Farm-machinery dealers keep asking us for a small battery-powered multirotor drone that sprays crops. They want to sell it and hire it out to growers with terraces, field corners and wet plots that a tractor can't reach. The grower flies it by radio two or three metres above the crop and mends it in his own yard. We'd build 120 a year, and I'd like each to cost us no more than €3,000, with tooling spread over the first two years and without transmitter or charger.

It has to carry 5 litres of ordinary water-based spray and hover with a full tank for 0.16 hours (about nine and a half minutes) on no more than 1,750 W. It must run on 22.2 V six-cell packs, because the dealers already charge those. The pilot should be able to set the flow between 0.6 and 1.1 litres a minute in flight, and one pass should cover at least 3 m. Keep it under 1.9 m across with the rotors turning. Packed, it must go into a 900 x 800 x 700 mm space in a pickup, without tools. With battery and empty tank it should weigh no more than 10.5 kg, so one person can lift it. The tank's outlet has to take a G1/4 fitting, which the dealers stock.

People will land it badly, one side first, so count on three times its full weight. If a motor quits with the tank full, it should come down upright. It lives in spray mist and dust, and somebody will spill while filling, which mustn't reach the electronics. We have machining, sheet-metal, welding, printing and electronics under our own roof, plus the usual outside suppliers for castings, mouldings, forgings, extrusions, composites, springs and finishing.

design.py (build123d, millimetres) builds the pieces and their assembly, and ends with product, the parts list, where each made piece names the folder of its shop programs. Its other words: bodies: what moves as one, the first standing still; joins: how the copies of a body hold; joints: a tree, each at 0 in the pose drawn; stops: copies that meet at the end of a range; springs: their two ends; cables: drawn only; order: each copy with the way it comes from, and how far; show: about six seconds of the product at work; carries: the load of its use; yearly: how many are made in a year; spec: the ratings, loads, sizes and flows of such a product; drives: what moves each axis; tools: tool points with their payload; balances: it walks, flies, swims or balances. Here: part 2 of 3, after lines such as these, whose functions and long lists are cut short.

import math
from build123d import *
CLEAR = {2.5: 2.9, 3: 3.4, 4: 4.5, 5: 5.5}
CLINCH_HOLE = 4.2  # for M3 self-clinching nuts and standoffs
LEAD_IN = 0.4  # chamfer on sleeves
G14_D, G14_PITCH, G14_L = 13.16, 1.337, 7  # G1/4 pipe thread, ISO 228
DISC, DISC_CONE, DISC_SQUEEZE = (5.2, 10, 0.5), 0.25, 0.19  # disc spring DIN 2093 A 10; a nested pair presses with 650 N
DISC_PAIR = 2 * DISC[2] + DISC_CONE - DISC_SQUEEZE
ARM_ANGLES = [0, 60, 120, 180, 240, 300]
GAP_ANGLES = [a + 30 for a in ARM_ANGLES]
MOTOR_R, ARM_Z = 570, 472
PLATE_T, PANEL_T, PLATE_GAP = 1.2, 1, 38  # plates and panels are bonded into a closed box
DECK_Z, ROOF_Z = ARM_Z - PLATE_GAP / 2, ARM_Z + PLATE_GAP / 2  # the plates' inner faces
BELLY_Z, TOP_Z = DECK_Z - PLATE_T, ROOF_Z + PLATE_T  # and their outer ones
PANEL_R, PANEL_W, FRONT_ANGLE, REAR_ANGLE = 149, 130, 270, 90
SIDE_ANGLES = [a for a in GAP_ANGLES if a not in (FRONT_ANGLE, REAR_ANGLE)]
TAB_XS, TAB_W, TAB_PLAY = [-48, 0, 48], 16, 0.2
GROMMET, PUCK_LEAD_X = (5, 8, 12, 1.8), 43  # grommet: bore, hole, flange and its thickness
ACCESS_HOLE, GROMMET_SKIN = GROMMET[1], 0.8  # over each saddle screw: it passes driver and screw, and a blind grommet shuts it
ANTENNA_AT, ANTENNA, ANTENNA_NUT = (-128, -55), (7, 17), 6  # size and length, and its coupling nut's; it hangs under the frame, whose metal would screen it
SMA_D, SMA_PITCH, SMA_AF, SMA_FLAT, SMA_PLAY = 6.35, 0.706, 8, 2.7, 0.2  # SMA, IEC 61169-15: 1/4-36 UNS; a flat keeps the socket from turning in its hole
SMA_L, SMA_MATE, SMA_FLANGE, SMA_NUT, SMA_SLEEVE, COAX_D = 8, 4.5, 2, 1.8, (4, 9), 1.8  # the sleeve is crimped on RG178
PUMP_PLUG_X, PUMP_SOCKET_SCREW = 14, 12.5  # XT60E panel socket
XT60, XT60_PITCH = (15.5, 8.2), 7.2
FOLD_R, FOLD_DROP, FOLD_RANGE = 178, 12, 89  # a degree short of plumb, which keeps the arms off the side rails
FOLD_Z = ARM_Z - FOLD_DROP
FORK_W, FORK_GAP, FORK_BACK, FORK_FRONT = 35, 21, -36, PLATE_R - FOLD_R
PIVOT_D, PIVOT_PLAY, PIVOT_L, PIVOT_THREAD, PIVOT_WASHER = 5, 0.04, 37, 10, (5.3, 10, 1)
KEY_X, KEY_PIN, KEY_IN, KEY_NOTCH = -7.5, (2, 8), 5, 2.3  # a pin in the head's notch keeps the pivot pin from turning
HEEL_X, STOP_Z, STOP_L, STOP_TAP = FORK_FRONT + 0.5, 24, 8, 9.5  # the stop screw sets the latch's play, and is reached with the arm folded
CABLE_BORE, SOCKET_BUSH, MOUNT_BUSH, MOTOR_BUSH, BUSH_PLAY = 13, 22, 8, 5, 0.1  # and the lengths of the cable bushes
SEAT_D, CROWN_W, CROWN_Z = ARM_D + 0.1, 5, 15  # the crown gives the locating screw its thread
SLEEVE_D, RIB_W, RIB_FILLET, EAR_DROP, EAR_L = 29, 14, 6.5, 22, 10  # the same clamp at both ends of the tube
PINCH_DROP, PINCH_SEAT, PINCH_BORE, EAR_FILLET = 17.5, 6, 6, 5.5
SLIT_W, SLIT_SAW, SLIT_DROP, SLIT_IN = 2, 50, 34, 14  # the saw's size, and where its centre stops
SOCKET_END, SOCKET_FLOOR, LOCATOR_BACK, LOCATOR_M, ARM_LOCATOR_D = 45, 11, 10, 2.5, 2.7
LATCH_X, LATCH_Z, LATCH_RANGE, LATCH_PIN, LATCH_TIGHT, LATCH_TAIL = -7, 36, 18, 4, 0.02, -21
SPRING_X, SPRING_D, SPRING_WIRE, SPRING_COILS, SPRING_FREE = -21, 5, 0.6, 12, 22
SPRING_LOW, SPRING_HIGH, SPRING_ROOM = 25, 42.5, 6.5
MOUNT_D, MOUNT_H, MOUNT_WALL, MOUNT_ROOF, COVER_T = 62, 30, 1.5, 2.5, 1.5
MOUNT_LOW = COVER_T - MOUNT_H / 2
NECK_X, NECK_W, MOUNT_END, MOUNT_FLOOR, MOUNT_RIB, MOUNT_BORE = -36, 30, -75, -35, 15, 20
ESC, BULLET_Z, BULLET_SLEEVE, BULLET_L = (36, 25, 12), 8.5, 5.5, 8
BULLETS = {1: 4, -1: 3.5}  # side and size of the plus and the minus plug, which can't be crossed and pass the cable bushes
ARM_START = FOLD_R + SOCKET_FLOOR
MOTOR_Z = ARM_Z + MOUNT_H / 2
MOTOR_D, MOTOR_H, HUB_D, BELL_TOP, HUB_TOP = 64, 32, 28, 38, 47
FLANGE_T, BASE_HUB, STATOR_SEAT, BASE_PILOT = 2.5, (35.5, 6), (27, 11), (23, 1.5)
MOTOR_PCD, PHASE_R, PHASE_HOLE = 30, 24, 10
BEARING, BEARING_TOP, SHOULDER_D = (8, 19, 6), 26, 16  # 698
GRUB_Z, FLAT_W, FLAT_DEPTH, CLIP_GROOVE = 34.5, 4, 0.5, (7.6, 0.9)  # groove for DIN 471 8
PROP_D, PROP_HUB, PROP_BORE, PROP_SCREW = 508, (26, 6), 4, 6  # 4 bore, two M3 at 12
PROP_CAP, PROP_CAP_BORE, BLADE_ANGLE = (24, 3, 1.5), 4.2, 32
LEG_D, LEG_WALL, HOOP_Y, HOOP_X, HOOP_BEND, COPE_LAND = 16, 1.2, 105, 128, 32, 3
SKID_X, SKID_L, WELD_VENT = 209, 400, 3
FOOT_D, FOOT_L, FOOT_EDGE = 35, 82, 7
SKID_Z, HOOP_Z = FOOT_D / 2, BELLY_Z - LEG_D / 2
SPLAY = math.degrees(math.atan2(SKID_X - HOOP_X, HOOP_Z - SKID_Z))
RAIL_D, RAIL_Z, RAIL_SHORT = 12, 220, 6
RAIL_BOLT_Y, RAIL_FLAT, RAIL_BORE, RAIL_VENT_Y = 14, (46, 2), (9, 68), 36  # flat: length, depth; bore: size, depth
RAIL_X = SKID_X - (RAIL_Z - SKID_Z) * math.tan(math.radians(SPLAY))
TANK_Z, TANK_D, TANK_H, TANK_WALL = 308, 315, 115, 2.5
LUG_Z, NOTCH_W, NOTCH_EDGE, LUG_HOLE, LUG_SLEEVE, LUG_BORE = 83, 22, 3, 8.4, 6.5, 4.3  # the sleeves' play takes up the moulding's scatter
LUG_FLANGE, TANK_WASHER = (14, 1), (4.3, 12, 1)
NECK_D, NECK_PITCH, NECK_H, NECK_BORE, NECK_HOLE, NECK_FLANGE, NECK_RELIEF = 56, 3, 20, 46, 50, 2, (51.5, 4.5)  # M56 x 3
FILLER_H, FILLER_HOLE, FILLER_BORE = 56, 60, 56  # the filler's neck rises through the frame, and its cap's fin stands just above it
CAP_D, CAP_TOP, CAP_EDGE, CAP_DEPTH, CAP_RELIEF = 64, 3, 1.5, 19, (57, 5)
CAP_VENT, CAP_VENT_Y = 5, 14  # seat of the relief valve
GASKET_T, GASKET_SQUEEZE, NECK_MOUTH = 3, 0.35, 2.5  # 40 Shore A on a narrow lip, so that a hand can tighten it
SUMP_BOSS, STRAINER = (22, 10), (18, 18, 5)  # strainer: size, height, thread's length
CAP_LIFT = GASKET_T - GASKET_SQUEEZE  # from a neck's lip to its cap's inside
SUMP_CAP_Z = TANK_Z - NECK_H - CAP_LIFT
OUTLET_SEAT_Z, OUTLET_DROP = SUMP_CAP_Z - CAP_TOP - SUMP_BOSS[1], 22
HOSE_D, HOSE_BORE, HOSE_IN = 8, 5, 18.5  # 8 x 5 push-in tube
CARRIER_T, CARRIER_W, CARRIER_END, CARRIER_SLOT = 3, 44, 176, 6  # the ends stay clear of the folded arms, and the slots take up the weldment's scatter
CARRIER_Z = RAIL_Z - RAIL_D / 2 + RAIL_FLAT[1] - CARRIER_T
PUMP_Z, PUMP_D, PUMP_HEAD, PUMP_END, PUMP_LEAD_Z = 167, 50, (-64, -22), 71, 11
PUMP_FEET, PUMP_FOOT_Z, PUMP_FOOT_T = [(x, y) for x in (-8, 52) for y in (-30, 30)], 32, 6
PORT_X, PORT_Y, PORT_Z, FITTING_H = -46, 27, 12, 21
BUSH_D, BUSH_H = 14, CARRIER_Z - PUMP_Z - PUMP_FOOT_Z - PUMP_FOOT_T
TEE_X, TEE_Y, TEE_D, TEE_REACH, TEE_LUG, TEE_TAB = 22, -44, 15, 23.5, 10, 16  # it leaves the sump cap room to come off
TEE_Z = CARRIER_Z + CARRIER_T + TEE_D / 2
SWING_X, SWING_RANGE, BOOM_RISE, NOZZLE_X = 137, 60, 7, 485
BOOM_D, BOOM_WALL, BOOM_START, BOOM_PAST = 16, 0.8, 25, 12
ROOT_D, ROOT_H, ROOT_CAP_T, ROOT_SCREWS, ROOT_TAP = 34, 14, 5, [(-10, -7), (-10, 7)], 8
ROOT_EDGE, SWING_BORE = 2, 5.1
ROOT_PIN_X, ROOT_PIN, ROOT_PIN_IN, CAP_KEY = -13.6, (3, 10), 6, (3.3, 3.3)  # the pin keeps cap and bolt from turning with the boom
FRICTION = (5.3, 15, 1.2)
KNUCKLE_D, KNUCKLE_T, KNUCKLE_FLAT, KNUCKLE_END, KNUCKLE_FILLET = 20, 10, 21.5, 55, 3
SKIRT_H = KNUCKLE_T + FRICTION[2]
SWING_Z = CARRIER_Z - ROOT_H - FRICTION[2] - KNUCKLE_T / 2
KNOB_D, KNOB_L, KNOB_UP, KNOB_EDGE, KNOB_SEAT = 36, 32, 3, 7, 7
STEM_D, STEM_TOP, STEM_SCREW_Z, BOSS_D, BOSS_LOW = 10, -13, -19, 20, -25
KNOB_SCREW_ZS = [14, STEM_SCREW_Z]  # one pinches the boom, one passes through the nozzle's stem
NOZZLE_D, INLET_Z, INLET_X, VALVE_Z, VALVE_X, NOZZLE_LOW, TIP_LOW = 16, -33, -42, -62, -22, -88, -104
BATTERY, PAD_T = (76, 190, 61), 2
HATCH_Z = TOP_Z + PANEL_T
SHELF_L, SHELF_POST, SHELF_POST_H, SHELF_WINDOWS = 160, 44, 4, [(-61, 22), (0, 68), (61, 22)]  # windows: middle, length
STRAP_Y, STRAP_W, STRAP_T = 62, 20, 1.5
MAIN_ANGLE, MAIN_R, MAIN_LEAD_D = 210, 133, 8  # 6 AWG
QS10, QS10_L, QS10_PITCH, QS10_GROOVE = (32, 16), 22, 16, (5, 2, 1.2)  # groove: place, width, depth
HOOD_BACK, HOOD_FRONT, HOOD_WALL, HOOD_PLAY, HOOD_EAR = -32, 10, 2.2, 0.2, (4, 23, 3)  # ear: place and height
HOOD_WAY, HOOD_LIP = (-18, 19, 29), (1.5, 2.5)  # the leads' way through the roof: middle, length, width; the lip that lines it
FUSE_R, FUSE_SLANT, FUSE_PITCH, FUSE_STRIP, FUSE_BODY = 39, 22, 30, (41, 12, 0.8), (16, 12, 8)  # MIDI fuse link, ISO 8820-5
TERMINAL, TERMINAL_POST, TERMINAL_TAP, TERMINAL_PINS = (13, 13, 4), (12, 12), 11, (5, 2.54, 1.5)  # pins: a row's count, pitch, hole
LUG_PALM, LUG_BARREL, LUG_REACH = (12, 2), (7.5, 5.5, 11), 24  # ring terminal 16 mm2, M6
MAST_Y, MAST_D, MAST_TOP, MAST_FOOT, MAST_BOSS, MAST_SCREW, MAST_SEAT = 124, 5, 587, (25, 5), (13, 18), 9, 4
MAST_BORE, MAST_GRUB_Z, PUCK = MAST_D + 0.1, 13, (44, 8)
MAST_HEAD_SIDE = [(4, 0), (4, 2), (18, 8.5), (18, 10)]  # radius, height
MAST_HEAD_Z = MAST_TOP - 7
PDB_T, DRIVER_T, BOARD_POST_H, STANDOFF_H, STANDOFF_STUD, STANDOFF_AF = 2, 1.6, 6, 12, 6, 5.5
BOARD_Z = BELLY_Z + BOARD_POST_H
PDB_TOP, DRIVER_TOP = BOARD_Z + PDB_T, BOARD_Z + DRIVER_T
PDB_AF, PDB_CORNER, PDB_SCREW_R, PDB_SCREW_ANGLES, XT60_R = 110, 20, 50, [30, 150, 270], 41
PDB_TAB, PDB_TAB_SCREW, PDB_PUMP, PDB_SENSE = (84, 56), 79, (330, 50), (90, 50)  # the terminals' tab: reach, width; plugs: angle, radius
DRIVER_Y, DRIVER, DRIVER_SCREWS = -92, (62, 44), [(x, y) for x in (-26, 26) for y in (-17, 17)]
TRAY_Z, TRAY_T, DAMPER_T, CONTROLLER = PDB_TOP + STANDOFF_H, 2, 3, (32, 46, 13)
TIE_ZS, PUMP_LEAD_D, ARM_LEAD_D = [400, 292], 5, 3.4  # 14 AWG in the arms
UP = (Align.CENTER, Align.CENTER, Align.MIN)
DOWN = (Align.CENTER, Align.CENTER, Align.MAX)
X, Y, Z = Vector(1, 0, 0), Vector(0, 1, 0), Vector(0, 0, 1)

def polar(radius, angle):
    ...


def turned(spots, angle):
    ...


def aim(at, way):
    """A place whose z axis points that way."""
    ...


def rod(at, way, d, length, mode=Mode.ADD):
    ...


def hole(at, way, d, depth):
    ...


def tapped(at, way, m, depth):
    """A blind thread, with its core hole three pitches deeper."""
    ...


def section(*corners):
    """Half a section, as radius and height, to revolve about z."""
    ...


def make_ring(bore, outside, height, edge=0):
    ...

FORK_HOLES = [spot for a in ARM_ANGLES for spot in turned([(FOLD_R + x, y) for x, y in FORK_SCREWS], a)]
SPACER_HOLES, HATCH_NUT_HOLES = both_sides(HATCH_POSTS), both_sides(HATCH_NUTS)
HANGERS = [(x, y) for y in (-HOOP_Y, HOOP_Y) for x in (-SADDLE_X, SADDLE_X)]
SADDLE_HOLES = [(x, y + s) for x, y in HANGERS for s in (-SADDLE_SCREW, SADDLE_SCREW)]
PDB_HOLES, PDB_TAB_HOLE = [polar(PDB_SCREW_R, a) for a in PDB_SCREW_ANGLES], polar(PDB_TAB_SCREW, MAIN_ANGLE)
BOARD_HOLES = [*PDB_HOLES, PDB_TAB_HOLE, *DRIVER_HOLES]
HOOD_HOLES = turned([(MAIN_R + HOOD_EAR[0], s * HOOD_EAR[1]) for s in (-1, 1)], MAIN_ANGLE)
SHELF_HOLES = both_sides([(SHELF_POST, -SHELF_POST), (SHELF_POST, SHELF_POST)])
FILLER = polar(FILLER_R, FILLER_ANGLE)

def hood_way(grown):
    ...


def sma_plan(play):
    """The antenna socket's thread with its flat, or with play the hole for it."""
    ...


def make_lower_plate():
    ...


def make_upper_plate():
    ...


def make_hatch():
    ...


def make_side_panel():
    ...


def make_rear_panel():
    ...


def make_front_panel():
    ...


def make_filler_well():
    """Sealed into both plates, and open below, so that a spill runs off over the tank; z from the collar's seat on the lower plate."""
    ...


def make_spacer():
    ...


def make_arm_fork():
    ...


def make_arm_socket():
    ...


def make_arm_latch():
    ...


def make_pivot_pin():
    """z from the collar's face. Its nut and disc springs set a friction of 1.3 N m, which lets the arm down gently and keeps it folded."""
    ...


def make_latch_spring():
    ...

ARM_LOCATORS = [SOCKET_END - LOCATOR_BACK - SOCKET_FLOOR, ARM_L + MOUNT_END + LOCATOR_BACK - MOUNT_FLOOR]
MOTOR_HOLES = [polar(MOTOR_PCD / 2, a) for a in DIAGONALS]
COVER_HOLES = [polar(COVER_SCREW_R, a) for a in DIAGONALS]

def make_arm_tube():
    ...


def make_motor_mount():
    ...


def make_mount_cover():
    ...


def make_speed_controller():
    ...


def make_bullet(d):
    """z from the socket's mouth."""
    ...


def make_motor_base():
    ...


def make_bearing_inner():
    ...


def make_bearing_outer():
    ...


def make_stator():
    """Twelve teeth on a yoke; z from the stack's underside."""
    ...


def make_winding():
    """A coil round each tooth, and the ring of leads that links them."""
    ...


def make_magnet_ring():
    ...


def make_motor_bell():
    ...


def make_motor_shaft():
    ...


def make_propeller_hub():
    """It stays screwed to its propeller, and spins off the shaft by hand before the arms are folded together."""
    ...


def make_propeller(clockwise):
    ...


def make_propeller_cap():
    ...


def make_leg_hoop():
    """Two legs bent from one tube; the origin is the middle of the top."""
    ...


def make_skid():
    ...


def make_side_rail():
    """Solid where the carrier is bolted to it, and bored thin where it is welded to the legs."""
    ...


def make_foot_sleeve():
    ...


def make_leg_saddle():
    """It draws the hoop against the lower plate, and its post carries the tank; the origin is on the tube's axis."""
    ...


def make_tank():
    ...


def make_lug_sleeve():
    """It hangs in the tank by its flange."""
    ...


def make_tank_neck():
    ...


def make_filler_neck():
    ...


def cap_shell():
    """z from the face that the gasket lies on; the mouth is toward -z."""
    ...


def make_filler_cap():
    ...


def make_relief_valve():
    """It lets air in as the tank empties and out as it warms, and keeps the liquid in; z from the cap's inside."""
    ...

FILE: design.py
def make_sump_cap():
    shell = cap_shell()
    with BuildPart() as cap:
        add(shell)
        rod((0, 0, CAP_TOP), Z, SUMP_BOSS[0], SUMP_BOSS[1])
        Hole(G14_D / 2)
    return cap.part


def make_cap_gasket():
    return make_ring(NECK_BORE - 2, NECK_D + 0.6, GASKET_T)


def make_strainer():
    with BuildPart() as strainer:
        Cylinder(STRAINER[0] / 2, STRAINER[1], align=UP)
        rod((0, 0, 0), -Z, G14_D, STRAINER[2])
        hole((0, 0, 1), Z, STRAINER[0] - 2, STRAINER[1] - 2)
        hole((0, 0, 1), -Z, 10, STRAINER[2] + 1)
        with Locations((0, 0, 1.5)):
            with PolarLocations(STRAINER[0] / 2, 10):
                Box(4, 3, STRAINER[1] - 4, align=UP, mode=Mode.SUBTRACT)
    return strainer.part


def push_in_mouth(at, way):
    """The collar and the seat of an 8 mm push-in port; at is its end, and way points out of it."""
    rod(Vector(at) - way * 3, way, 10.5, 1.5)
    rod(Vector(at) - way * 1.5, way, 13, 1.5)
    hole(at, -way, HOSE_D, HOSE_IN)


def make_outlet_elbow():
    with BuildPart() as elbow:
        rod((0, 0, 0), Z, G14_D, G14_L)
        with BuildSketch():
            RegularPolygon(9.5, 6, major_radius=False)
        extrude(amount=-7)
        rod((0, 0, -7), -Z, 20, OUTLET_DROP - 7)
        with Locations((0, 0, -OUTLET_DROP)):
            Sphere(10.5, rotation=(0, 0, -90))
        rod((0, 0, -OUTLET_DROP), Y, 18, TEE_REACH - 3)
        push_in_mouth((0, TEE_REACH, -OUTLET_DROP), Y)
        hole((0, 0, G14_L), -Z, 8, G14_L + OUTLET_DROP + 4)
        hole((0, 0, -OUTLET_DROP), Y, 6, TEE_REACH)
    return elbow.part


def make_hose(start, end):
    """A half circle between two ports that both open toward +y; the origin is on the first one's axis."""
    start, end = Vector(start), Vector(end)
    turn = max(start.Y, end.Y) + HOSE_IN + HOSE_D  # it leaves its ports straight
    a, b = Vector(0, turn - start.Y, 0), Vector(end.X, turn, end.Z) - start
    with BuildPart() as hose:
        with BuildLine() as path:
            Line((0, 0, 0), a)
            ThreePointArc(a, (a + b) / 2 + Y * (b - a).length / 2, b)
            Line(b, end - start)
        with BuildSketch(Plane((0, 0, 0), z_dir=Y)):
            Circle(HOSE_D / 2)
            Circle(HOSE_BORE / 2, mode=Mode.SUBTRACT)
        sweep(path=path.line)
    return hose.part


# ================================================================ Pump
RAIL_BOLTS = [(x, y) for x in (-RAIL_X, RAIL_X) for y in (-RAIL_BOLT_Y, RAIL_BOLT_Y)]
ROOT_HOLES = [(s * (SWING_X + x), s * y) for s in (1, -1) for x, y in ROOT_SCREWS]
TEE_HOLE = (TEE_X + TEE_LUG, TEE_Y - TEE_LUG)


def carrier_plan():
    with BuildSketch() as plan:
        RectangleRounded(2 * CARRIER_END, CARRIER_W, 6)
        with Locations(*[(x, 0) for x, y in PUMP_FEET if y > 0]):
            SlotCenterToCenter(2 * PUMP_FEET[1][1], BUSH_D, rotation=90)
        with Locations((TEE_HOLE[0], TEE_HOLE[1] / 2)):
            SlotCenterToCenter(-TEE_HOLE[1], TEE_TAB, rotation=90)
        fillet(plan.vertices().filter_by(lambda v: abs(v.X) < SWING_X and abs(v.Y) < PUMP_FEET[1][1] - 1), 2)
        with Locations(*RAIL_BOLTS):
            SlotOverall(CARRIER_SLOT, CLEAR[4], mode=Mode.SUBTRACT)
        for m, spots in ((3, [*ROOT_HOLES, TEE_HOLE]), (4, PUMP_FEET), (5, [(-SWING_X, 0), (SWING_X, 0)])):
            with Locations(*spots):
                Circle(CLEAR[m] / 2, mode=Mode.SUBTRACT)
    return plan.sketch


def make_carrier_plate():
    with BuildPart() as plate:
        extrude(carrier_plan(), CARRIER_T)
    return plate.part


def make_pump_body():
    """Motor, feet, head and pressure switch; the origin is on the shaft."""
    back, front = PUMP_HEAD
    with BuildPart() as pump:
        rod((front, 0, 0), X, PUMP_D, PUMP_END - front)
        fillet(pump.edges().sort_by(Axis.X)[-1], 9)
        with BuildSketch(Plane.YZ.offset(back)):
            with Locations((0, 1)):
                RectangleRounded(2 * PORT_Y, 52, 4)
        extrude(amount=front - back)
        with BuildSketch(Plane.YZ.offset(back)):
            with Locations((0, -8)):
                RectangleRounded(24, 20, 4)
        extrude(amount=-24)
        with Locations((22, 0, 12)):
            Box(78, 34, PUMP_FOOT_Z - 12, align=UP)
        with BuildSketch(Plane.XY.offset(PUMP_FOOT_Z)):
            with Locations((22, 0)):
                Rectangle(78, 34)
            with Locations(*[(x, 0) for x, y in PUMP_FEET if y > 0]):
                SlotCenterToCenter(2 * PUMP_FEET[1][1], 19, rotation=90)
        extrude(amount=PUMP_FOOT_T)
        for x, y in PUMP_FEET:
            hole((x, y, PUMP_FOOT_Z), Z, CLEAR[4], PUMP_FOOT_T)
        for y, z in [(y, z) for y in (-21, 21) for z in (-19, 1, 21)]:  # the head's six screws
            rod((back, y, z), -X, 6, 2.5)
        hole((front + 10, 0, 0), X, 31, 62)  # rooms for the armature, the shaft and the cam
        hole((front - 12, 0, 0), X, 5.1, PUMP_END - front + 8)
        hole((front - 10, 0, 0), X, 19, 10)
        hole((PUMP_END, 0, PUMP_LEAD_Z), -X, 3, 24)  # for the leads
        hole((PORT_X, -PORT_Y, PORT_Z), Y, 7, 2 * PORT_Y)  # the way through the valves
        for s in (-1, 1):
            hole((PORT_X, s * PORT_Y, PORT_Z), -s * Y, G14_D, G14_L + 2)
    return pump.part


def make_pump_rotor():
    front = PUMP_HEAD[1]
    with BuildPart() as rotor:
        rod((front - 11.9, 0, 0), X, 5, PUMP_END - front + 7.8)
        rod((front + 12, 0, 0), X, 30, 44)
        rod((front + 56, 0, 0), X, 14, 12)
        rod((front - 8, 0, 1), X, 16, 6)  # the cam, 1 off centre
    return rotor.part


def make_pump_fitting():
    with BuildPart() as fitting:
        rod((0, 0, 0), -Z, G14_D, G14_L)
        with BuildSketch():
            RegularPolygon(8, 6, major_radius=False)
        extrude(amount=5.5)
        rod((0, 0, 0), Z, 13.8, FITTING_H - 3)
        push_in_mouth((0, 0, FITTING_H), Z)
        Hole(3)
    return fitting.part


def make_tee():
    with BuildPart() as tee:
        rod((3 - TEE_REACH, 0, 0), X, TEE_D, 2 * TEE_REACH - 6)
        rod((0, 0, 0), -Y, TEE_D - 0.6, TEE_REACH - 3)
        rod((TEE_LUG, -TEE_LUG, -TEE_D / 2), Z, 8, TEE_D)
        hole((TEE_LUG, -TEE_LUG, -TEE_D / 2), Z, CLEAR[3], TEE_D)
        for way in (X, -X, -Y):
            push_in_mouth(way * TEE_REACH, way)
        hole((-TEE_REACH, 0, 0), X, 6, 2 * TEE_REACH)
        hole((0, 0, 0), -Y, 5.6, TEE_REACH)
    return tee.part


# ================================================================ Booms
def skirt_plan():
    """The half ring behind the knuckle, whose flanks stop the boom."""
    with BuildSketch() as skirt:
        Circle(ROOT_D / 2)
        Circle(KNUCKLE_D / 2 + 0.4, mode=Mode.SUBTRACT)
        for angle in (-SWING_RANGE, 0, SWING_RANGE):
            with Locations(Rot(0, 0, angle)):
                Rectangle(ROOT_D, KNUCKLE_D, align=(Align.MIN, Align.CENTER), mode=Mode.SUBTRACT)
        with Locations((ROOT_D / 4, 0)):
            Rectangle(ROOT_D, ROOT_D, align=(Align.MIN, Align.CENTER), mode=Mode.SUBTRACT)
    return skirt.sketch


def make_boom_root():
    """z from the face that the friction washer bears on."""
    with BuildPart() as root:
        Cylinder(ROOT_D / 2, ROOT_H, align=UP)
        chamfer(root.edges().sort_by(Axis.Z)[-1], ROOT_EDGE)
        extrude(skirt_plan(), SKIRT_H, dir=-Z)
        Hole(SWING_BORE / 2)
        for x, y in ROOT_SCREWS:
            tapped((x, y, ROOT_H), -Z, 3, ROOT_TAP)
        hole((ROOT_PIN_X, 0, -SKIRT_H), Z, ROOT_PIN[0], ROOT_PIN_IN)
    return root.part


def make_root_cap():
    with BuildPart() as cap:
        Cylinder(ROOT_D / 2, ROOT_CAP_T, align=UP)
        chamfer(cap.edges().sort_by(Axis.Z)[0], ROOT_EDGE)
        Hole(SWING_BORE / 2)
        hole((ROOT_PIN_X, 0, ROOT_CAP_T), -Z, *CAP_KEY)
    return cap.part


KNUCKLE_WAY = Z.rotate(Axis.Y, BOOM_RISE)  # plumb, once the boom rises


def knuckle_flats():
    """What is milled off above and below the tongue, seen from the side."""
    with BuildSketch() as flats:
        for s in (-1, 1):
            with Locations(Rot(0, 0, -BOOM_RISE) * Pos(KNUCKLE_FLAT - 25, s * (KNUCKLE_T / 2 + 10))):
                RectangleRounded(50, 20, KNUCKLE_FILLET)
    return flats.sketch


def make_boom_knuckle():
    flats = knuckle_flats()
    with BuildPart() as knuckle:
        with BuildSketch(Plane.XZ):
            with BuildLine():
                nose = CenterArc((0, 0), KNUCKLE_D / 2, 90, 90)
                Polyline(nose @ 1, (BOOM_START, 0), (BOOM_START, BOOM_D / 2 + 0.05), (KNUCKLE_END - 0.4, BOOM_D / 2 + 0.05), (KNUCKLE_END, BOOM_D / 2 + 0.45), (KNUCKLE_END, KNUCKLE_D / 2), nose @ 0)
            make_face()
        revolve(axis=Axis.X)
        extrude(Plane.XZ * flats, KNUCKLE_D, both=True, mode=Mode.SUBTRACT)
        hole(KNUCKLE_WAY * -KNUCKLE_D, KNUCKLE_WAY, SWING_BORE, 2 * KNUCKLE_D)
    return knuckle.part


BOOM_L = NOZZLE_X + BOOM_PAST - BOOM_START


def make_boom_tube():
    with BuildPart() as tube:
        rod((0, 0, 0), X, BOOM_D, BOOM_L)
        hole((0, 0, 0), X, BOOM_D - 2 * BOOM_WALL, BOOM_L)
    return tube.part


def make_nozzle_clamp():
    """The origin is where the nozzle's axis meets the boom's."""
    with BuildPart() as clamp:
        rod((-KNOB_L / 2, 0, KNOB_UP), X, KNOB_D, KNOB_L)
        fillet(clamp.edges().filter_by(GeomType.CIRCLE), KNOB_EDGE)
        rod((0, 0, BOSS_LOW), Z, BOSS_D, 16)
        hole((BOOM_PAST, 0, 0), -X, BOOM_D, KNOB_L)
        with Locations((0, 0, -BOOM_D / 4)):
            Box(KNOB_L, SLIT_W, KNOB_D, align=UP, mode=Mode.SUBTRACT)
        for z in KNOB_SCREW_ZS:
            hole((0, -KNOB_D / 2, z), Y, CLEAR[3], KNOB_D)
            hole((0, -KNOB_SEAT, z), -Y, 6.4, KNOB_D)
        with BuildSketch(Plane.XZ.offset(-KNOB_SEAT)):
            with Locations(*[(0, z) for z in KNOB_SCREW_ZS]):
                RegularPolygon(2.9, 6, major_radius=False)
        extrude(amount=-KNOB_D, mode=Mode.SUBTRACT)
        hole((0, 0, STEM_TOP), -Z, STEM_D + 0.3, 20)
    return clamp.part


def make_nozzle_body():
    """The liquid comes in from -x, passes the drip valve's seat, and leaves downward."""
    with BuildPart() as body:
        rod((0, 0, STEM_TOP - 0.5), -Z, STEM_D, 12)
        rod((0, 0, BOSS_LOW), -Z, NOZZLE_D, BOSS_LOW - NOZZLE_LOW - 10)
        rod((0, 0, NOZZLE_LOW), Z, 20, 10)
        rod((17, 0, INLET_Z), -X, 11, 40)
        rod((11, 0, INLET_Z), X, 14, 7)
        rod((INLET_X + 3, 0, INLET_Z), X, 13.5, 16)
        push_in_mouth((INLET_X, 0, INLET_Z), -X)
        rod((0, 0, VALVE_Z), -X, 15, 9)
        rod((-8.5, 0, VALVE_Z), -X, 24, -VALVE_X - 8.5)
        hole((0, -STEM_D, STEM_SCREW_Z), Y, CLEAR[3], 2 * STEM_D)
        hole((2, 0, INLET_Z), -X, 5, 32)
        hole((0, 0, INLET_Z), -Z, 4.5, INLET_Z - VALVE_Z - 3)
        for z in (VALVE_Z + 5, VALVE_Z - 2):
            hole((1, 0, z), -X, 3.5, 1 - VALVE_X)
        hole((VALVE_X, 0, VALVE_Z), X, 18, 2.5)
        hole((0, 0, VALVE_Z), -Z, 4.5, 10)
        hole((0, 0, NOZZLE_LOW), Z, 10, 18)
    return body.part


def make_drip_valve():
    """The cap that holds the diaphragm and its spring; z from the diaphragm."""
    with BuildPart() as valve:
        with Locations((0, 0, -8)):
            Cylinder(16, 22, align=UP)
        fillet(valve.edges().sort_by(Axis.Z)[-1], 5)
        with PolarLocations(16.5, 10):
            Cylinder(1.8, 30, mode=Mode.SUBTRACT)
        hole((0, 0, 0), -Z, 24, 8)
    return valve.part


def make_tip_screen():
    """A mesh cup on a sealing flange; z from the body's mouth."""
    with BuildPart() as screen:
        revolve(section((3.5, -2), (7.5, -2), (7.5, 0), (4.2, 0), (4.2, 15), (0, 15), (0, 14), (3.5, 14)), Axis.Z)
        with Locations((0, 0, 2)):
            with PolarLocations(4, 6):
                Box(3, 2, 10, align=UP, mode=Mode.SUBTRACT)
    return screen.part


def make_spray_tip():
    low = TIP_LOW - NOZZLE_LOW
    with BuildPart() as tip:
        revolve(section((3, -2), (7.5, -2), (7.5, -5), (6.2, -5), (6.2, low + 2), (4.5, low), (0.75, low), (0.75, low + 4), (3, low + 6)), Axis.Z)
        with Locations((0, 0, low)):  # the vee that spreads the fan along the boom
            Box(14, 2.4, 2.4, rotation=(45, 0, 0), mode=Mode.SUBTRACT)
    return tip.part


def make_tip_cap():
    with BuildPart() as cap:
        revolve(section((10, 9), (12, 9), (13, 8), (13, -5), (10, -10), (6.3, -10), (6.3, -5), (7.7, -5), (7.7, -1), (10, -1)), Axis.Z)
        with PolarLocations(13.6, 8):
            Cylinder(1.6, 30, mode=Mode.SUBTRACT)
    return cap.part


# ================================================================ Battery and electronics
def make_block(size, edge):
    with BuildPart() as block:
        Box(*size, align=UP)
        fillet(block.edges(), edge)
    return block.part


def pad_plan(length, width):
    with BuildSketch() as plan:
        RectangleRounded(length, width, 4)
    return plan.sketch


def make_battery_shelf():
    """It stands on the hatch, and the straps pass under it."""
    with BuildPart() as shelf:
        with BuildSketch():
            RectangleRounded(BATTERY[0], SHELF_L, 6)
            with Locations((0, -SHELF_POST), (0, SHELF_POST)):  # the straps lie against the ears, which keeps the battery from sliding
                RectangleRounded(2 * SHELF_POST + 11, 2 * (STRAP_Y - STRAP_W / 2 - SHELF_POST) - TAB_PLAY, 3)
            for y, length in SHELF_WINDOWS:
                with Locations((0, y)):
                    RectangleRounded(BATTERY[0] - 28, length, 6, mode=Mode.SUBTRACT)
        extrude(amount=PLATE_T)
        with Locations(*SHELF_HOLES):
            Hole(CLEAR[3] / 2)
    return shelf.part


def make_battery_pad():
    with BuildPart() as pad:
        extrude(pad_plan(BATTERY[0] - 8, SHELF_L - 4), PAD_T)
    return pad.part


def make_damper_pad():
    with BuildPart() as pad:
        extrude(pad_plan(CONTROLLER[0] - 4, CONTROLLER[1] - 4), DAMPER_T)
    return pad.part


def make_battery_strap():
    """Round the battery and under its shelf; z from the shelf's underside."""
    high = PLATE_T + PAD_T + BATTERY[2]
    with BuildPart() as strap:
        with BuildSketch(Plane.XZ) as loop:
            Rectangle(BATTERY[0], high, align=(Align.CENTER, Align.MIN))
            fillet(loop.vertices().group_by(Axis.Y)[-1], 5)
            inside = loop.sketch
            offset(amount=STRAP_T)
            add(inside, mode=Mode.SUBTRACT)
        extrude(amount=STRAP_W / 2, both=True)
        with Locations((0, 0, high + STRAP_T)):  # the hook-and-loop lap
            Box(50, STRAP_W, STRAP_T, align=UP)
    return strap.part


def make_plug(size, length, nose):
    """A plug along x from its shoulder; the cut corners key it, and lie on the minus side."""
    with BuildPart() as plug:
        extrude(Plane.YZ * keyed(size, 0), length)
        extrude(Plane.YZ * keyed(size, 1), -nose)
    return plug.part


def keyed(size, inset):
    with BuildSketch() as end:
        Rectangle(size[0] - 2 * inset, size[1] - 2 * inset)
        chamfer(end.vertices().group_by(Axis.X if size[0] > size[1] else Axis.Y)[0], 2.4 - 0.6 * inset)
    return end.sketch


def make_power_socket():
    """XT60PW, along x to its mouth; the origin is at the height of its axis, over its pins."""
    with BuildPart() as socket:
        extrude(Plane.YZ.offset(-2) * keyed(XT60, 0), 17)
        extrude(Plane.YZ.offset(15) * keyed(XT60, 1), -7, mode=Mode.SUBTRACT)
    return socket.part


def make_main_socket():
    """It lies on the upper plate, along x from its back to its mouth."""
    at, wide, deep = QS10_GROOVE
    with BuildPart() as socket:
        extrude(Plane.YZ * Pos(0, QS10[1] / 2) * keyed(QS10, 0), QS10_L)
        extrude(Plane.YZ.offset(QS10_L) * Pos(0, QS10[1] / 2) * keyed(QS10, 1), -12, mode=Mode.SUBTRACT)
        with Locations((at, -QS10[0] / 2, 0), (at, QS10[0] / 2, 0)):
            Box(wide, 2 * deep, QS10[1], align=UP, mode=Mode.SUBTRACT)
    return socket.part


def make_socket_hood():
    """It holds the main socket by its grooves, and roofs over the leads' way into the frame."""
    half, high, (at, wide, deep) = QS10[0] / 2 + HOOD_PLAY, QS10[1] + HOOD_PLAY, QS10_GROOVE
    way_back, knee = HOOD_WAY[0] - HOOD_WAY[1] / 2, HOOD_BACK + 20
    with BuildPart() as hood:
        with BuildSketch(Plane.XZ) as side:
            Polygon((HOOD_BACK, 0), (HOOD_FRONT, 0), (HOOD_FRONT, high + HOOD_WALL), (knee, high + HOOD_WALL), (HOOD_BACK, 5), align=None)
            fillet(side.vertices().filter_by(lambda v: v.X < 0 and v.Y > 0), 4)
        extrude(amount=half + HOOD_WALL, both=True)
        with BuildSketch():
            with Locations((HOOD_EAR[0], 0)):
                SlotCenterToCenter(2 * HOOD_EAR[1], 10, rotation=90)
        extrude(amount=HOOD_EAR[2])
        extrude(hood_way(HOOD_LIP[0]), -HOOD_LIP[1])
        extrude(hood_way(0), -HOOD_LIP[1], mode=Mode.SUBTRACT)
        with BuildSketch(Plane.XZ):
            Polygon((way_back, 0), (0, 0), (0, high), (knee + 1, high), (way_back, 5), align=None)
        extrude(amount=HOOD_WAY[2] / 2, both=True, mode=Mode.SUBTRACT)
        with BuildSketch():
            Rectangle(HOOD_FRONT, 2 * half, align=(Align.MIN, Align.CENTER))
            with Locations((at, -half), (at, half)):
                Rectangle(wide - 2 * HOOD_PLAY, 2 * deep, mode=Mode.SUBTRACT)
        extrude(amount=high, mode=Mode.SUBTRACT)
        for s in (-1, 1):
            hole((HOOD_EAR[0], s * HOOD_EAR[1], 0), Z, CLEAR[3], HOOD_EAR[2])
    return hood.part


def make_power_terminal():
    with BuildPart() as terminal:
        Box(*TERMINAL, align=UP)
        rod((0, 0, 0), Z, *TERMINAL_POST)
        hole((0, 0, TERMINAL_POST[1]), -Z, 6, TERMINAL_TAP)
    return terminal.part


def make_main_fuse():
    """Along x from one of its holes."""
    with BuildPart() as fuse:
        with Locations((FUSE_PITCH / 2, 0, FUSE_STRIP[2] / 2)):
            Box(*FUSE_STRIP)
            Box(*FUSE_BODY)
        with Locations((0, 0), (FUSE_PITCH, 0)):
            Hole(3.2)
    return fuse.part

def make_cable_lug():
    """The palm lies on z = 0, and the lead leaves along +x."""
    (width, thick), (outside, bore, length) = LUG_PALM, LUG_BARREL
    with BuildPart() as lug:
        with BuildSketch():
            Circle(width / 2)
            Rectangle(width / 2 + 0.1, width, align=(Align.MIN, Align.CENTER))
            Circle(3.2, mode=Mode.SUBTRACT)
        extrude(amount=thick)
        with BuildSketch(Plane.YZ.offset(width / 2)):
            with Locations((0, thick / 2)):
                RectangleRounded(width, thick, 0.2 * thick)
        with BuildSketch(Plane.YZ.offset(LUG_REACH - length)):
            with Locations((0, outside / 2)):
                RectangleRounded(outside, outside, outside / 2 - 0.02)
        loft()
        rod((LUG_REACH, 0, outside / 2), -X, outside, length)
        hole((LUG_REACH, 0, outside / 2), -X, bore, length)
    return lug.part


def make_pump_socket():
    """XT60E along x; its flange lies on the panel at x = 0."""
    with BuildPart() as socket:
        extrude(Plane.YZ.offset(-9) * keyed(XT60[::-1], 0), 17)
        with BuildSketch(Plane.YZ):
            RectangleRounded(16, 32, 4)
        extrude(amount=3)
        extrude(Plane.YZ.offset(8) * keyed(XT60[::-1], 1), -7, mode=Mode.SUBTRACT)
        for z in (-PUMP_SOCKET_SCREW, PUMP_SOCKET_SCREW):
            hole((0, 0, z), X, 2.5, 3)
    return socket.part


FUSE_END = Vector(FUSE_R, 0) + Vector(polar(FUSE_PITCH, FUSE_SLANT))
TERMINALS = turned([(FUSE_R, 0), (FUSE_END.X, FUSE_END.Y), (FUSE_END.X, -FUSE_END.Y)], MAIN_ANGLE)  # the board's plus, the battery's plus, and minus


def board_plan():
    with BuildSketch() as plan:
        RegularPolygon(PDB_AF / 2, 6, major_radius=False, rotation=30)
        fillet(plan.vertices(), PDB_CORNER)
        with Locations(Rot(0, 0, MAIN_ANGLE)):
            RectangleRounded(*PDB_TAB, 10, align=(Align.MIN, Align.CENTER))
    return plan.sketch


def make_power_board():
    count, pitch, pin = TERMINAL_PINS
    with BuildPart() as board:
        extrude(board_plan(), PDB_T)
        with Locations(*PDB_HOLES, PDB_TAB_HOLE):
            Hole(1.6)
        with PolarLocations(XT60_R, len(ARM_ANGLES)):
            with GridLocations(0, XT60_PITCH, 1, 2):
                Hole(1.35)
        with Locations(*[Pos(*at) * Rot(0, 0, MAIN_ANGLE) for at in TERMINALS]):
            with GridLocations(pitch, pitch, count, count):
                Hole(pin / 2)
    return board.part


def make_pump_board():
    with BuildPart() as board:
        extrude(pad_plan(*DRIVER), DRIVER_T)
        with Locations(*DRIVER_SCREWS):
            Hole(1.6)
    return board.part


def tray_plan():
    with BuildSketch() as plan:
        Polygon(*PDB_HOLES, align=None)
        offset(amount=5)
    return plan.sketch


def make_controller_tray():
    with BuildPart() as tray:
        extrude(tray_plan(), TRAY_T)
        with Locations(*PDB_HOLES):
            Hole(CLEAR[3] / 2)
    return tray.part


def make_flight_controller():
    with BuildPart() as unit:
        add(make_block(CONTROLLER, 1.5))
        for s in (-1, 1):  # the bays of the servo plugs
            with Locations((s * CONTROLLER[0] / 2, 0, 7)):
                Box(3, 30, 8, mode=Mode.SUBTRACT)
    return unit.part


def make_antenna_socket():
    """Its flange stands on z = 0, with the thread below and the cable's sleeve above."""
    with BuildPart() as socket:
        extrude(sma_plan(0), -SMA_L)
        chamfer(socket.edges().group_by(Axis.Z)[0], LEAD_IN)
        with BuildSketch():
            RegularPolygon(SMA_AF / 2, 6, major_radius=False)
        extrude(amount=SMA_FLANGE)
        Cylinder(SMA_SLEEVE[0] / 2, SMA_SLEEVE[1], align=UP)
    return socket.part


def make_antenna():
    """z from the mouth of its coupling nut, which draws it onto the socket's end."""
    with BuildPart() as antenna:
        Cylinder(ANTENNA[0] / 2, ANTENNA[1], align=UP)
        fillet(antenna.edges().sort_by(Axis.Z)[-1], 2.5)
        with BuildSketch():
            RegularPolygon(SMA_AF / 2, 6, major_radius=False)
        extrude(amount=ANTENNA_NUT)
        hole((0, 0, 0), Z, SMA_D, SMA_MATE)
    return antenna.part


def make_mast_foot():
    with BuildPart() as foot:
        Cylinder(MAST_FOOT[0] / 2, MAST_FOOT[1], align=UP)
        Cylinder(MAST_BOSS[0] / 2, MAST_BOSS[1], align=UP)
        hole((0, 0, MAST_SEAT), Z, MAST_BORE, MAST_BOSS[1])
        hole((0, 0, MAST_GRUB_Z), Y, 3, MAST_BOSS[0])
        with Locations((-MAST_SCREW, 0), (MAST_SCREW, 0)):
            Hole(1.5)
    return foot.part


MAST_L = MAST_TOP - TOP_Z - MAST_SEAT


def make_mast():
    with BuildPart() as mast:
        Cylinder(MAST_D / 2, MAST_L, align=UP)
        with Locations((0, MAST_D / 2 - FLAT_DEPTH, MAST_GRUB_Z - MAST_SEAT)):  # the flat keeps the compass from turning
            Box(MAST_D, 2, FLAT_W, align=(Align.CENTER, Align.MIN, Align.CENTER), mode=Mode.SUBTRACT)
    return mast.part


def make_mast_head():
    with BuildPart() as head:
        revolve(section((0, 0), *MAST_HEAD_SIDE, (0, MAST_HEAD_SIDE[-1][1])), Axis.Z)
        hole((0, 0, 0), Z, MAST_BORE, MAST_TOP - MAST_HEAD_Z)
    return head.part


def make_satellite_puck():
    with BuildPart() as puck:
        Cylinder(PUCK[0] / 2, PUCK[1], align=UP)
        fillet(puck.edges().sort_by(Axis.Z)[-1], 4)
    return puck.part


def make_cable_tie():
    """Round a leg, and the pump's lead on its -x side."""
    with BuildPart() as tie:
        with BuildSketch() as loop:
            with BuildLine():
                CenterArc((0, 0), LEG_D / 2, -120, 240)
                lead = CenterArc((-(LEG_D + PUMP_LEAD_D) / 2 - 0.2, 0), PUMP_LEAD_D / 2 + 0.2, 120, 120)
                Line(polar(LEG_D / 2, 120), lead @ 0)
                Line(polar(LEG_D / 2, -120), lead @ 1)
            inside = make_face()
            offset(amount=1)
            with Locations((0, LEG_D / 2 + 2.3)):
                Rectangle(5, 3.6)
            add(inside, mode=Mode.SUBTRACT)
        extrude(amount=2.5)
    return tie.part


# ================================================================ Standard parts
def make_screw(m, length, button=False):
    head, high, key = ({2.5: (4.7, 1.4, 1.5), 3: (5.7, 1.65, 2), 4: (7.6, 2.2, 2.5), 6: (10.5, 3.3, 4)} if button else {2.5: (4.5, 2.5, 2), 3: (5.5, 3, 2.5), 4: (7, 4, 3), 5: (8.5, 5, 4)})[m]
    with BuildPart() as screw:
        if button:
            Cone(head / 2, head / 4, high, align=UP)
        else:
            Cylinder(head / 2, high, align=UP)
        Cylinder(m / 2, length, align=DOWN)
        with BuildSketch(Plane.XY.offset(high)):
            RegularPolygon(key / 2, 6, major_radius=False)
        extrude(amount=-high / 2, mode=Mode.SUBTRACT)
    return screw.part


def make_set_screw(m, length):
    with BuildPart() as screw:
        Cylinder(m / 2, length, align=DOWN)
        with BuildSketch():
            RegularPolygon(m / 4, 6, major_radius=False)
        extrude(amount=-1.5, mode=Mode.SUBTRACT)
    return screw.part


def make_hexagon(m, flats, height):
    with BuildPart() as nut:
        with BuildSketch():
            RegularPolygon(flats / 2, 6, major_radius=False)
        extrude(amount=height)
        Hole(m / 2)
    return nut.part


def make_lock_nut(m):
    return make_hexagon(m, *{3: (5.5, 4), 4: (7, 5), 5: (8, 6.2)}[m])


def make_cable_bush(seat, length):
    """z from under its flange."""
    with BuildPart() as bush:
        revolve(section((seat / 2 - 0.5, -1), (seat / 2 + 1, -1), (seat / 2 + 1, 0), ((seat - BUSH_PLAY) / 2, 0), ((seat - BUSH_PLAY) / 2, length - 0.5), (seat / 2 - 0.3, length),
                        (seat / 2 - 1, length), (seat / 2 - 1, -0.5)), Axis.Z)
    return bush.part


def make_standoff():
    with BuildPart() as standoff:
        Cylinder(0.59 * STANDOFF_AF, STANDOFF_H, align=UP)
        chamfer(standoff.edges().filter_by(GeomType.CIRCLE), 0.08 * STANDOFF_AF)
        with BuildSketch():
            RegularPolygon(STANDOFF_AF / 2, 6, major_radius=False, rotation=30)
        extrude(amount=STANDOFF_H, mode=Mode.INTERSECT)
        hole((0, 0, STANDOFF_H), -Z, 3, STANDOFF_STUD)
        Cylinder(1.5, STANDOFF_STUD, align=DOWN)
    return standoff.part


def make_clinch_nut():
    with BuildPart() as nut:
        Cylinder(3.15, 1.5, align=UP)
        Cylinder(CLINCH_HOLE / 2, 0.9, align=DOWN)
        Hole(1.5)
    return nut.part


def make_dowel(d, length):
    with BuildPart() as pin:
        Cylinder(d / 2, length, align=UP)
        chamfer(pin.edges().filter_by(GeomType.CIRCLE), d / 10)
    return pin.part


def make_disc_spring():
    """Unloaded; its outer edge stands on z = 0."""
    bore, outside, thick = DISC
    with BuildPart() as disc:
        revolve(section((outside / 2, 0), (outside / 2, thick), (bore / 2, DISC_CONE + thick), (bore / 2, DISC_CONE)), Axis.Z)
    return disc.part


def make_grommet(blind=False):
    """The sheet's outer face lies on z = 0."""
    bore, seat, flange, thick = GROMMET
    with BuildPart() as grommet:
        with Locations((0, 0, thick / 2), (0, 0, -PANEL_T - thick / 2)):
            Cylinder(flange / 2, thick)
        fillet(grommet.edges().filter_by(GeomType.CIRCLE), 0.4 * thick)
        Cylinder(seat / 2, PANEL_T, align=DOWN)
        Hole(bore / 2)
        if blind:
            rod((0, 0, thick), -Z, bore, GROMMET_SKIN)
    return grommet.part


def make_spring_pin(d, length):
    with BuildPart() as pin:
        with Locations((0, 0, -length / 2)):
            Cylinder(d / 2, length)
            chamfer(pin.edges().filter_by(GeomType.CIRCLE), d / 5, d / 10)
            Cylinder(0.3 * d, length, mode=Mode.SUBTRACT)
        with Locations((0, -d / 2, -length / 2)):
            Box(0.12 * d, d, length, mode=Mode.SUBTRACT)
    return pin.part


def make_circlip():
    inner, lug, gap, wide = CLIP_GROOVE[0] / 2, 3.2, 1.8, 2.4
    across = (gap + wide) / 2
    with BuildPart() as ring:
        with BuildSketch() as flat:
            with Locations((0, 0.3)):
                Circle(inner + 1.2)
            with Locations((-across, -0.6 * inner), (across, -0.6 * inner)):
                Rectangle(wide, inner + lug, align=(Align.CENTER, Align.MAX))
            Circle(inner + lug, mode=Mode.INTERSECT)
            Circle(inner, mode=Mode.SUBTRACT)
            Rectangle(gap, inner + 2 * lug, align=(Align.CENTER, Align.MAX), mode=Mode.SUBTRACT)
            fillet(flat.vertices(), 0.225)
            down = math.sqrt((inner + lug - 1.2) ** 2 - across**2)
            with Locations((-across, -down), (across, -down)):
                Circle(0.6, mode=Mode.SUBTRACT)
        extrude(amount=0.8)
    return ring.part


# ================================================================ Places
ARMS = [Rot(0, 0, a) for a in ARM_ANGLES]
FOLDS = [arm * Pos(FOLD_R, 0, FOLD_Z) for arm in ARMS]
MOUNTS = [arm * Pos(MOTOR_R, 0, ARM_Z) for arm in ARMS]
MOTORS = [arm * Pos(MOTOR_R, 0, MOTOR_Z) for arm in ARMS]
ROTORS = [motor * Rot(0, 0, BLADE_ANGLE - a) for motor, a in zip(MOTORS, ARM_ANGLES)]
SIDES = [Rot(0, 0, 0), Rot(0, 0, 180)]  # right, left
SWINGS = [side * Pos(SWING_X, 0, SWING_Z) for side in SIDES]
BOOMS = [swing * Rot(0, -BOOM_RISE, 0) for swing in SWINGS]
NOZZLES = [boom * Pos(NOZZLE_X, 0, 0) for boom in BOOMS]
PIVOT = Plane((0, -FORK_GAP / 2, 0), x_dir=X, z_dir=-Y).location
FILLER_NECK, SUMP_NECK = Pos(*FILLER, TANK_Z + TANK_H), Pos(0, 0, TANK_Z) * Rot(180, 0, 0)
FILLER_CAP, SUMP_CAP = FILLER_NECK * Pos(0, 0, FILLER_H + CAP_LIFT), SUMP_NECK * Pos(0, 0, NECK_H + CAP_LIFT)
PANELS = {a: Rot(0, 0, a - FRONT_ANGLE) * Pos(0, PANEL_T / 2 - PANEL_R, ARM_Z) * Rot(90, 0, 0) for a in GAP_ANGLES}
PANEL_FACE = -PANEL_R - PANEL_T / 2
INLET = Rot(0, 0, MAIN_ANGLE)
MAIN = INLET * Pos(MAIN_R, 0, TOP_Z)
FUSE_Z = PDB_TOP + TERMINAL_POST[1]
LUGS = [Pos(*TERMINALS[1], FUSE_Z + FUSE_STRIP[2]) * INLET, Pos(*TERMINALS[2], FUSE_Z) * INLET]  # plus, minus
TERMINAL_SEATS = [Pos(*TERMINALS[0], FUSE_Z + FUSE_STRIP[2]), *(lug * Pos(0, 0, LUG_PALM[1]) for lug in LUGS)]
PANEL_SOCKET = Pos(PUMP_PLUG_X, PANEL_FACE, ARM_Z) * Rot(0, 0, -90)
XT60_Z = PDB_TOP + XT60[1] / 2
TIES = [Pos(SKID_X, -HOOP_Y, SKID_Z) * Rot(0, -SPLAY, 0) * Pos(0, 0, z - SKID_Z) * Rot(0, 0, 70) for z in TIE_ZS]
OUTLET_END = (0, TEE_REACH - HOSE_IN, OUTLET_SEAT_Z - OUTLET_DROP)
PORT_END = PORT_Y + FITTING_H - HOSE_IN
CAP_Z = -KNUCKLE_T / 2 - FRICTION[2] - ROOT_CAP_T  # a root cap's underside, from the swing's centre


def heads(spots, z, way):
    """Screws or nuts at these spots, whose heads point that way."""
    return [aim((x, y, z), way) for x, y in spots]


def each(frames, places, piece):
    return [frame * place * piece for frame in frames for place in places]


if __name__ == "__main__":
    HERE = [Location()]
    m3x8, m3x12, m3_nut, m4_nut = make_screw(3, 8), make_screw(3, 12), make_lock_nut(3), make_lock_nut(4)
    m3x6_button, bell, shaft, hub, disc = make_screw(3, 6, button=True), make_motor_bell(), make_motor_shaft(), make_propeller_hub(), make_disc_spring()
    bearing_places = [Pos(0, 0, 0), Pos(0, 0, BEARING_TOP - BEARING[2])]
    assembly = Compound(children=[
        Pos(0, 0, BELLY_Z) * make_lower_plate(),  # Lower plate-1
        Pos(0, 0, ROOF_Z) * make_upper_plate(),  # Upper plate-1
        PANELS[FRONT_ANGLE] * make_front_panel(),  # Front panel-1
        PANELS[REAR_ANGLE] * make_rear_panel(),  # Rear panel-1
        *each(HERE, [PANELS[a] for a in SIDE_ANGLES], make_side_panel()),  # Side panel
        PANELS[REAR_ANGLE] * Pos(-PUCK_LEAD_X, 0, PANEL_T) * make_grommet(),  # Grommet-1
        Pos(*FILLER, DECK_Z) * make_filler_well(),  # Filler well-1
        Pos(0, 0, TOP_Z) * make_hatch(),  # Hatch-1
        *each(HERE, heads(HATCH_NUT_HOLES + HOOD_HOLES, ROOF_Z, -Z), make_clinch_nut()),  # Clinch nut
        *each(HERE, heads(SPACER_HOLES + HATCH_NUT_HOLES, HATCH_Z, Z), make_screw(3, 8, button=True)),  # Hatch screw
        *each(HERE, heads(SPACER_HOLES, DECK_Z, Z), make_spacer()),  # Spacer
        *each(HERE, heads(FORK_HOLES + SPACER_HOLES, BELLY_Z, -Z), m3x8),  # Lower screw
        *each(HERE, heads(FORK_HOLES, TOP_Z, Z), m3x8),  # Upper screw
        *each(FOLDS, HERE, make_arm_fork()),  # Arm fork
        *each(FOLDS, HERE, make_arm_socket()),  # Arm socket
        *each(FOLDS, [aim((FORK_FRONT, 0, STOP_Z), -X)], make_set_screw(4, STOP_L)),  # Stop screw
        *each(FOLDS, [PIVOT], make_pivot_pin()),  # Pivot pin
        *each(FOLDS, [aim((KEY_X, KEY_IN - FORK_W / 2, 0), Y)], make_spring_pin(*KEY_PIN)),  # Key pin
        *each(FOLDS, [aim((0, FORK_W / 2 + k * DISC[2], 0), Y) for k in range(2)], disc),  # Pivot spring
        *each(FOLDS, [aim((0, FORK_W / 2 + DISC_PAIR, 0), Y)], make_lock_nut(5)),  # Pivot nut
        *each(FOLDS, [aim((0, s * FORK_GAP / 2, 0), -s * Y) for s in (-1, 1)], make_ring(*PIVOT_WASHER)),  # Pivot washer
        *each(FOLDS, [Pos(LATCH_X, 0, LATCH_Z)], make_arm_latch()),  # Arm latch
        *each(FOLDS, [aim((LATCH_X, -FORK_W / 2, LATCH_Z), Y)], make_dowel(LATCH_PIN, FORK_W)),  # Latch pin
        *each(FOLDS, [Pos(SPRING_X, 0, SPRING_LOW)], make_latch_spring()),  # Latch spring
        *each(FOLDS, [aim((SOCKET_FLOOR, 0, FOLD_DROP), -X)], make_cable_bush(CABLE_BORE, SOCKET_BUSH)),  # Socket cable bush
        *each(MOUNTS, [aim((MOUNT_FLOOR, 0, 0), X)], make_cable_bush(MOUNT_BORE, MOUNT_BUSH)),  # Mount cable bush
        *each(MOTORS, [aim((PHASE_R, 0, FLANGE_T), -Z)], make_cable_bush(PHASE_HOLE, MOTOR_BUSH)),  # Motor cable bush
        *each(ARMS, [Pos(ARM_START, 0, ARM_Z)], make_arm_tube()),  # Arm tube
        *each(ARMS, [aim((x, PINCH_SEAT, ARM_Z - PINCH_DROP), Y) for x in (FOLD_R + SOCKET_END - EAR_L / 2, MOTOR_R + MOUNT_END + EAR_L / 2)], m3x12),  # Pinch screw
        *each(ARMS, [Pos(ARM_START + x, 0, ARM_Z + CROWN_Z) for x in ARM_LOCATORS], make_screw(LOCATOR_M, 4, button=True)),  # Locating screw
        *each(MOUNTS, HERE, make_motor_mount()),  # Motor mount
        *each(MOUNTS, [Pos(0, 0, -MOUNT_H / 2)], make_mount_cover()),  # Mount cover
        *each(MOUNTS, heads(COVER_HOLES, -MOUNT_H / 2, -Z), make_screw(2.5, 6, button=True)),  # Cover screw
        *each(MOUNTS, [Pos(0, 0, MOUNT_LOW)], make_speed_controller()),  # Speed controller
        *each(MOUNTS, [aim((-ESC[0] / 2, XT60_PITCH / 2, MOUNT_LOW + BULLET_Z), -X)], make_bullet(BULLETS[1])),  # Plus bullet
        *each(MOUNTS, [aim((-ESC[0] / 2, -XT60_PITCH / 2, MOUNT_LOW + BULLET_Z), -X)], make_bullet(BULLETS[-1])),  # Minus bullet
        *each(MOTORS, heads(MOTOR_HOLES, -MOUNT_ROOF, -Z), m3x8),  # Motor screw
        *each(MOTORS, HERE, make_motor_base()),  # Motor base
        *each(MOTORS, bearing_places, make_bearing_outer()),  # Bearing outer ring
        *each(MOTORS, bearing_places, make_bearing_inner()),  # Bearing inner ring
        *each(MOTORS, [Pos(0, 0, STATOR_SEAT[1])], make_stator()),  # Stator
        *each(MOTORS, [Pos(0, 0, STATOR_SEAT[1])], make_winding()),  # Winding
        *each(ROTORS, HERE, make_magnet_ring()),  # Magnet ring
        *each(ROTORS[0::2], HERE, bell),  # Black bell
        *each(ROTORS[1::2], HERE, bell),  # Bright bell
        *each(ROTORS[0::2], HERE, shaft),  # Left-hand shaft
        *each(ROTORS[1::2], HERE, shaft),  # Motor shaft
        *each(ROTORS[0::2], [Pos(0, 0, BELL_TOP)], hub),  # Black hub
        *each(ROTORS[1::2], [Pos(0, 0, BELL_TOP)], hub),  # Bright hub
        *each(ROTORS, [aim((0, BEARING[0] / 2 - FLAT_DEPTH + 10, GRUB_Z), Y)], make_set_screw(3, 10)),  # Grub screw
        *each(ROTORS, [Pos(0, 0, -0.85)], make_circlip()),  # Shaft circlip
        *each(ROTORS[0::2], [Pos(0, 0, HUB_TOP)], make_propeller(clockwise=True)),  # Clockwise propeller
        *each(ROTORS[1::2], [Pos(0, 0, HUB_TOP)], make_propeller(clockwise=False)),  # Anticlockwise propeller
        *each(ROTORS, [Pos(0, 0, HUB_TOP + PROP_HUB[1])], make_propeller_cap()),  # Propeller cap
        *each(ROTORS, [Pos(x, 0, HUB_TOP + PROP_HUB[1] + PROP_CAP[1]) for x in (-PROP_SCREW, PROP_SCREW)], make_screw(3, 16, button=True)),  # Propeller screw
        *each(HERE, [Pos(0, y, HOOP_Z) for y in (-HOOP_Y, HOOP_Y)], make_leg_hoop()),  # Leg hoop
        *each(SIDES, [Pos(SKID_X, 0, SKID_Z) * Rot(0, -SPLAY, 0)], make_skid()),  # Skid
        *each(SIDES, [Pos(RAIL_X, 0, RAIL_Z)], make_side_rail()),  # Side rail
        *each(HERE, [Pos(x, y, SKID_Z) for y in (-SKID_L / 2, SKID_L / 2 - FOOT_L) for x in (SKID_X, -SKID_X)], make_foot_sleeve()),  # Foot sleeve
        *each(HERE, [Pos(x, y, HOOP_Z) for x, y in HANGERS], make_leg_saddle()),  # Leg saddle
        *each(HERE, heads(SADDLE_HOLES, DECK_Z, Z), make_screw(3, 10)),  # Saddle screw
        *each(HERE, heads(SADDLE_HOLES, TOP_Z - (PLATE_T - PANEL_T) / 2, Z), make_grommet(blind=True)),  # Blind grommet
        Pos(0, 0, TANK_Z) * make_tank(),  # Tank-1
        *each(HERE, heads(HANGERS, TANK_Z + LUG_Z, Z), make_lug_sleeve()),  # Lug sleeve
        *each(HERE, heads(HANGERS, TANK_Z + LUG_Z, -Z), make_ring(*TANK_WASHER)),  # Tank washer
        *each(HERE, heads(HANGERS, TANK_Z + LUG_Z - TANK_WASHER[2], -Z), make_screw(4, 40)),  # Tank bolt
        FILLER_NECK * make_filler_neck(),  # Filler neck-1
        SUMP_NECK * make_tank_neck(),  # Tank neck-1
        *each([FILLER_CAP, SUMP_CAP], [Pos(0, 0, -GASKET_T)], make_cap_gasket()),  # Cap gasket
        FILLER_CAP * make_filler_cap(),  # Filler cap-1
        FILLER_CAP * Pos(0, CAP_VENT_Y, 0) * make_relief_valve(),  # Relief valve-1
        SUMP_CAP * make_sump_cap(),  # Sump cap-1
        Pos(0, 0, SUMP_CAP_Z) * make_strainer(),  # Strainer-1
        Pos(0, 0, OUTLET_SEAT_Z) * make_outlet_elbow(),  # Outlet elbow-1
        Pos(OUTLET_END) * make_hose(OUTLET_END, (PORT_X, PORT_END, PUMP_Z + PORT_Z)),  # Suction hose-1
        Pos(PORT_X, -PORT_END, PUMP_Z + PORT_Z) * Rot(0, 0, 180) * make_hose((-PORT_X, PORT_END, PUMP_Z + PORT_Z), (-TEE_X, TEE_REACH - HOSE_IN - TEE_Y, TEE_Z)),  # Pressure hose-1
        Pos(0, 0, CARRIER_Z) * make_carrier_plate(),  # Carrier plate-1
        *each(HERE, heads(RAIL_BOLTS, CARRIER_Z, -Z), make_screw(4, 12, button=True)),  # Rail bolt
        Pos(0, 0, PUMP_Z) * make_pump_body(),  # Pump body-1
        Pos(0, 0, PUMP_Z) * make_pump_rotor(),  # Pump rotor-1
        *each(HERE, [aim((PORT_X, s * PORT_Y, PUMP_Z + PORT_Z), s * Y) for s in (1, -1)], make_pump_fitting()),  # Pump fitting
        *each(HERE, heads(PUMP_FEET, CARRIER_Z, -Z), make_ring(4.2, BUSH_D, BUSH_H)),  # Pump bush
        *each(HERE, heads(PUMP_FEET, PUMP_Z + PUMP_FOOT_Z, -Z), make_screw(4, 25, button=True)),  # Pump bolt
        *each(HERE, heads(PUMP_FEET, CARRIER_Z + CARRIER_T, Z), m4_nut),  # Pump nut
        Pos(TEE_X, TEE_Y, TEE_Z) * make_tee(),  # Tee-1
        Pos(*TEE_HOLE, TEE_Z + TEE_D / 2) * make_screw(3, 25),  # Tee bolt-1
        aim((*TEE_HOLE, CARRIER_Z), -Z) * m3_nut,  # Tee nut-1
        *each(SIDES, [Pos(SWING_X, 0, CARRIER_Z - ROOT_H)], make_boom_root()),  # Boom root
        *each(HERE, heads(ROOT_HOLES, CARRIER_Z + CARRIER_T, Z), make_screw(3, 10)),  # Root screw
        *each(SWINGS, [aim((0, 0, s * KNUCKLE_T / 2), s * Z) for s in (1, -1)], make_ring(*FRICTION)),  # Friction washer
        *each(SWINGS, [Pos(0, 0, CAP_Z)], make_root_cap()),  # Root cap
        *each(SWINGS, [Pos(ROOT_PIN_X, 0, ROOT_PIN_IN - KNUCKLE_T / 2)], make_spring_pin(*ROOT_PIN)),  # Root pin
        *each(SWINGS, [aim((0, 0, CAP_Z), -Z)], make_ring(5.3, 10, 1)),  # Swing washer
        *each(SWINGS, [aim((0, 0, CAP_Z - 1 - k * DISC[2]), -Z) for k in range(2)], disc),  # Swing spring
        *each(SWINGS, [aim((0, 0, CAP_Z - 1 - DISC_PAIR), -Z)], make_screw(5, 45)),  # Swing bolt
        *each(SIDES, [Pos(SWING_X, 0, CARRIER_Z + CARRIER_T)], make_lock_nut(5)),  # Swing nut
        *each(BOOMS, HERE, make_boom_knuckle()),  # Boom knuckle
        *each(BOOMS, [Pos(BOOM_START, 0, 0)], make_boom_tube()),  # Boom tube
        *each(NOZZLES, HERE, make_nozzle_clamp()),  # Nozzle clamp
        *each(NOZZLES, [aim((0, -KNOB_SEAT, z), -Y) for z in KNOB_SCREW_ZS], make_screw(3, 20)),  # Clamp screw
        *each(NOZZLES, [Pos(0, KNOB_SEAT, z) * Rot(-90, 0, 0) for z in KNOB_SCREW_ZS], m3_nut),  # Clamp nut
        *each(NOZZLES, HERE, make_nozzle_body()),  # Nozzle body
        *each(NOZZLES, [aim((VALVE_X, 0, VALVE_Z), -X)], make_drip_valve()),  # Drip valve
        *each(NOZZLES, [Pos(0, 0, NOZZLE_LOW)], make_tip_screen()),  # Tip screen
        *each(NOZZLES, [Pos(0, 0, NOZZLE_LOW)], make_spray_tip()),  # Spray tip
        *each(NOZZLES, [Pos(0, 0, NOZZLE_LOW)], make_tip_cap()),  # Tip cap
        Pos(0, 0, BOARD_Z) * make_power_board(),  # Power board-1
        Pos(0, DRIVER_Y, BOARD_Z) * make_pump_board(),  # Pump board-1
        *each(HERE, heads(BOARD_HOLES, BELLY_Z, Z), make_ring(3, CLINCH_HOLE, BOARD_POST_H)),  # Board post
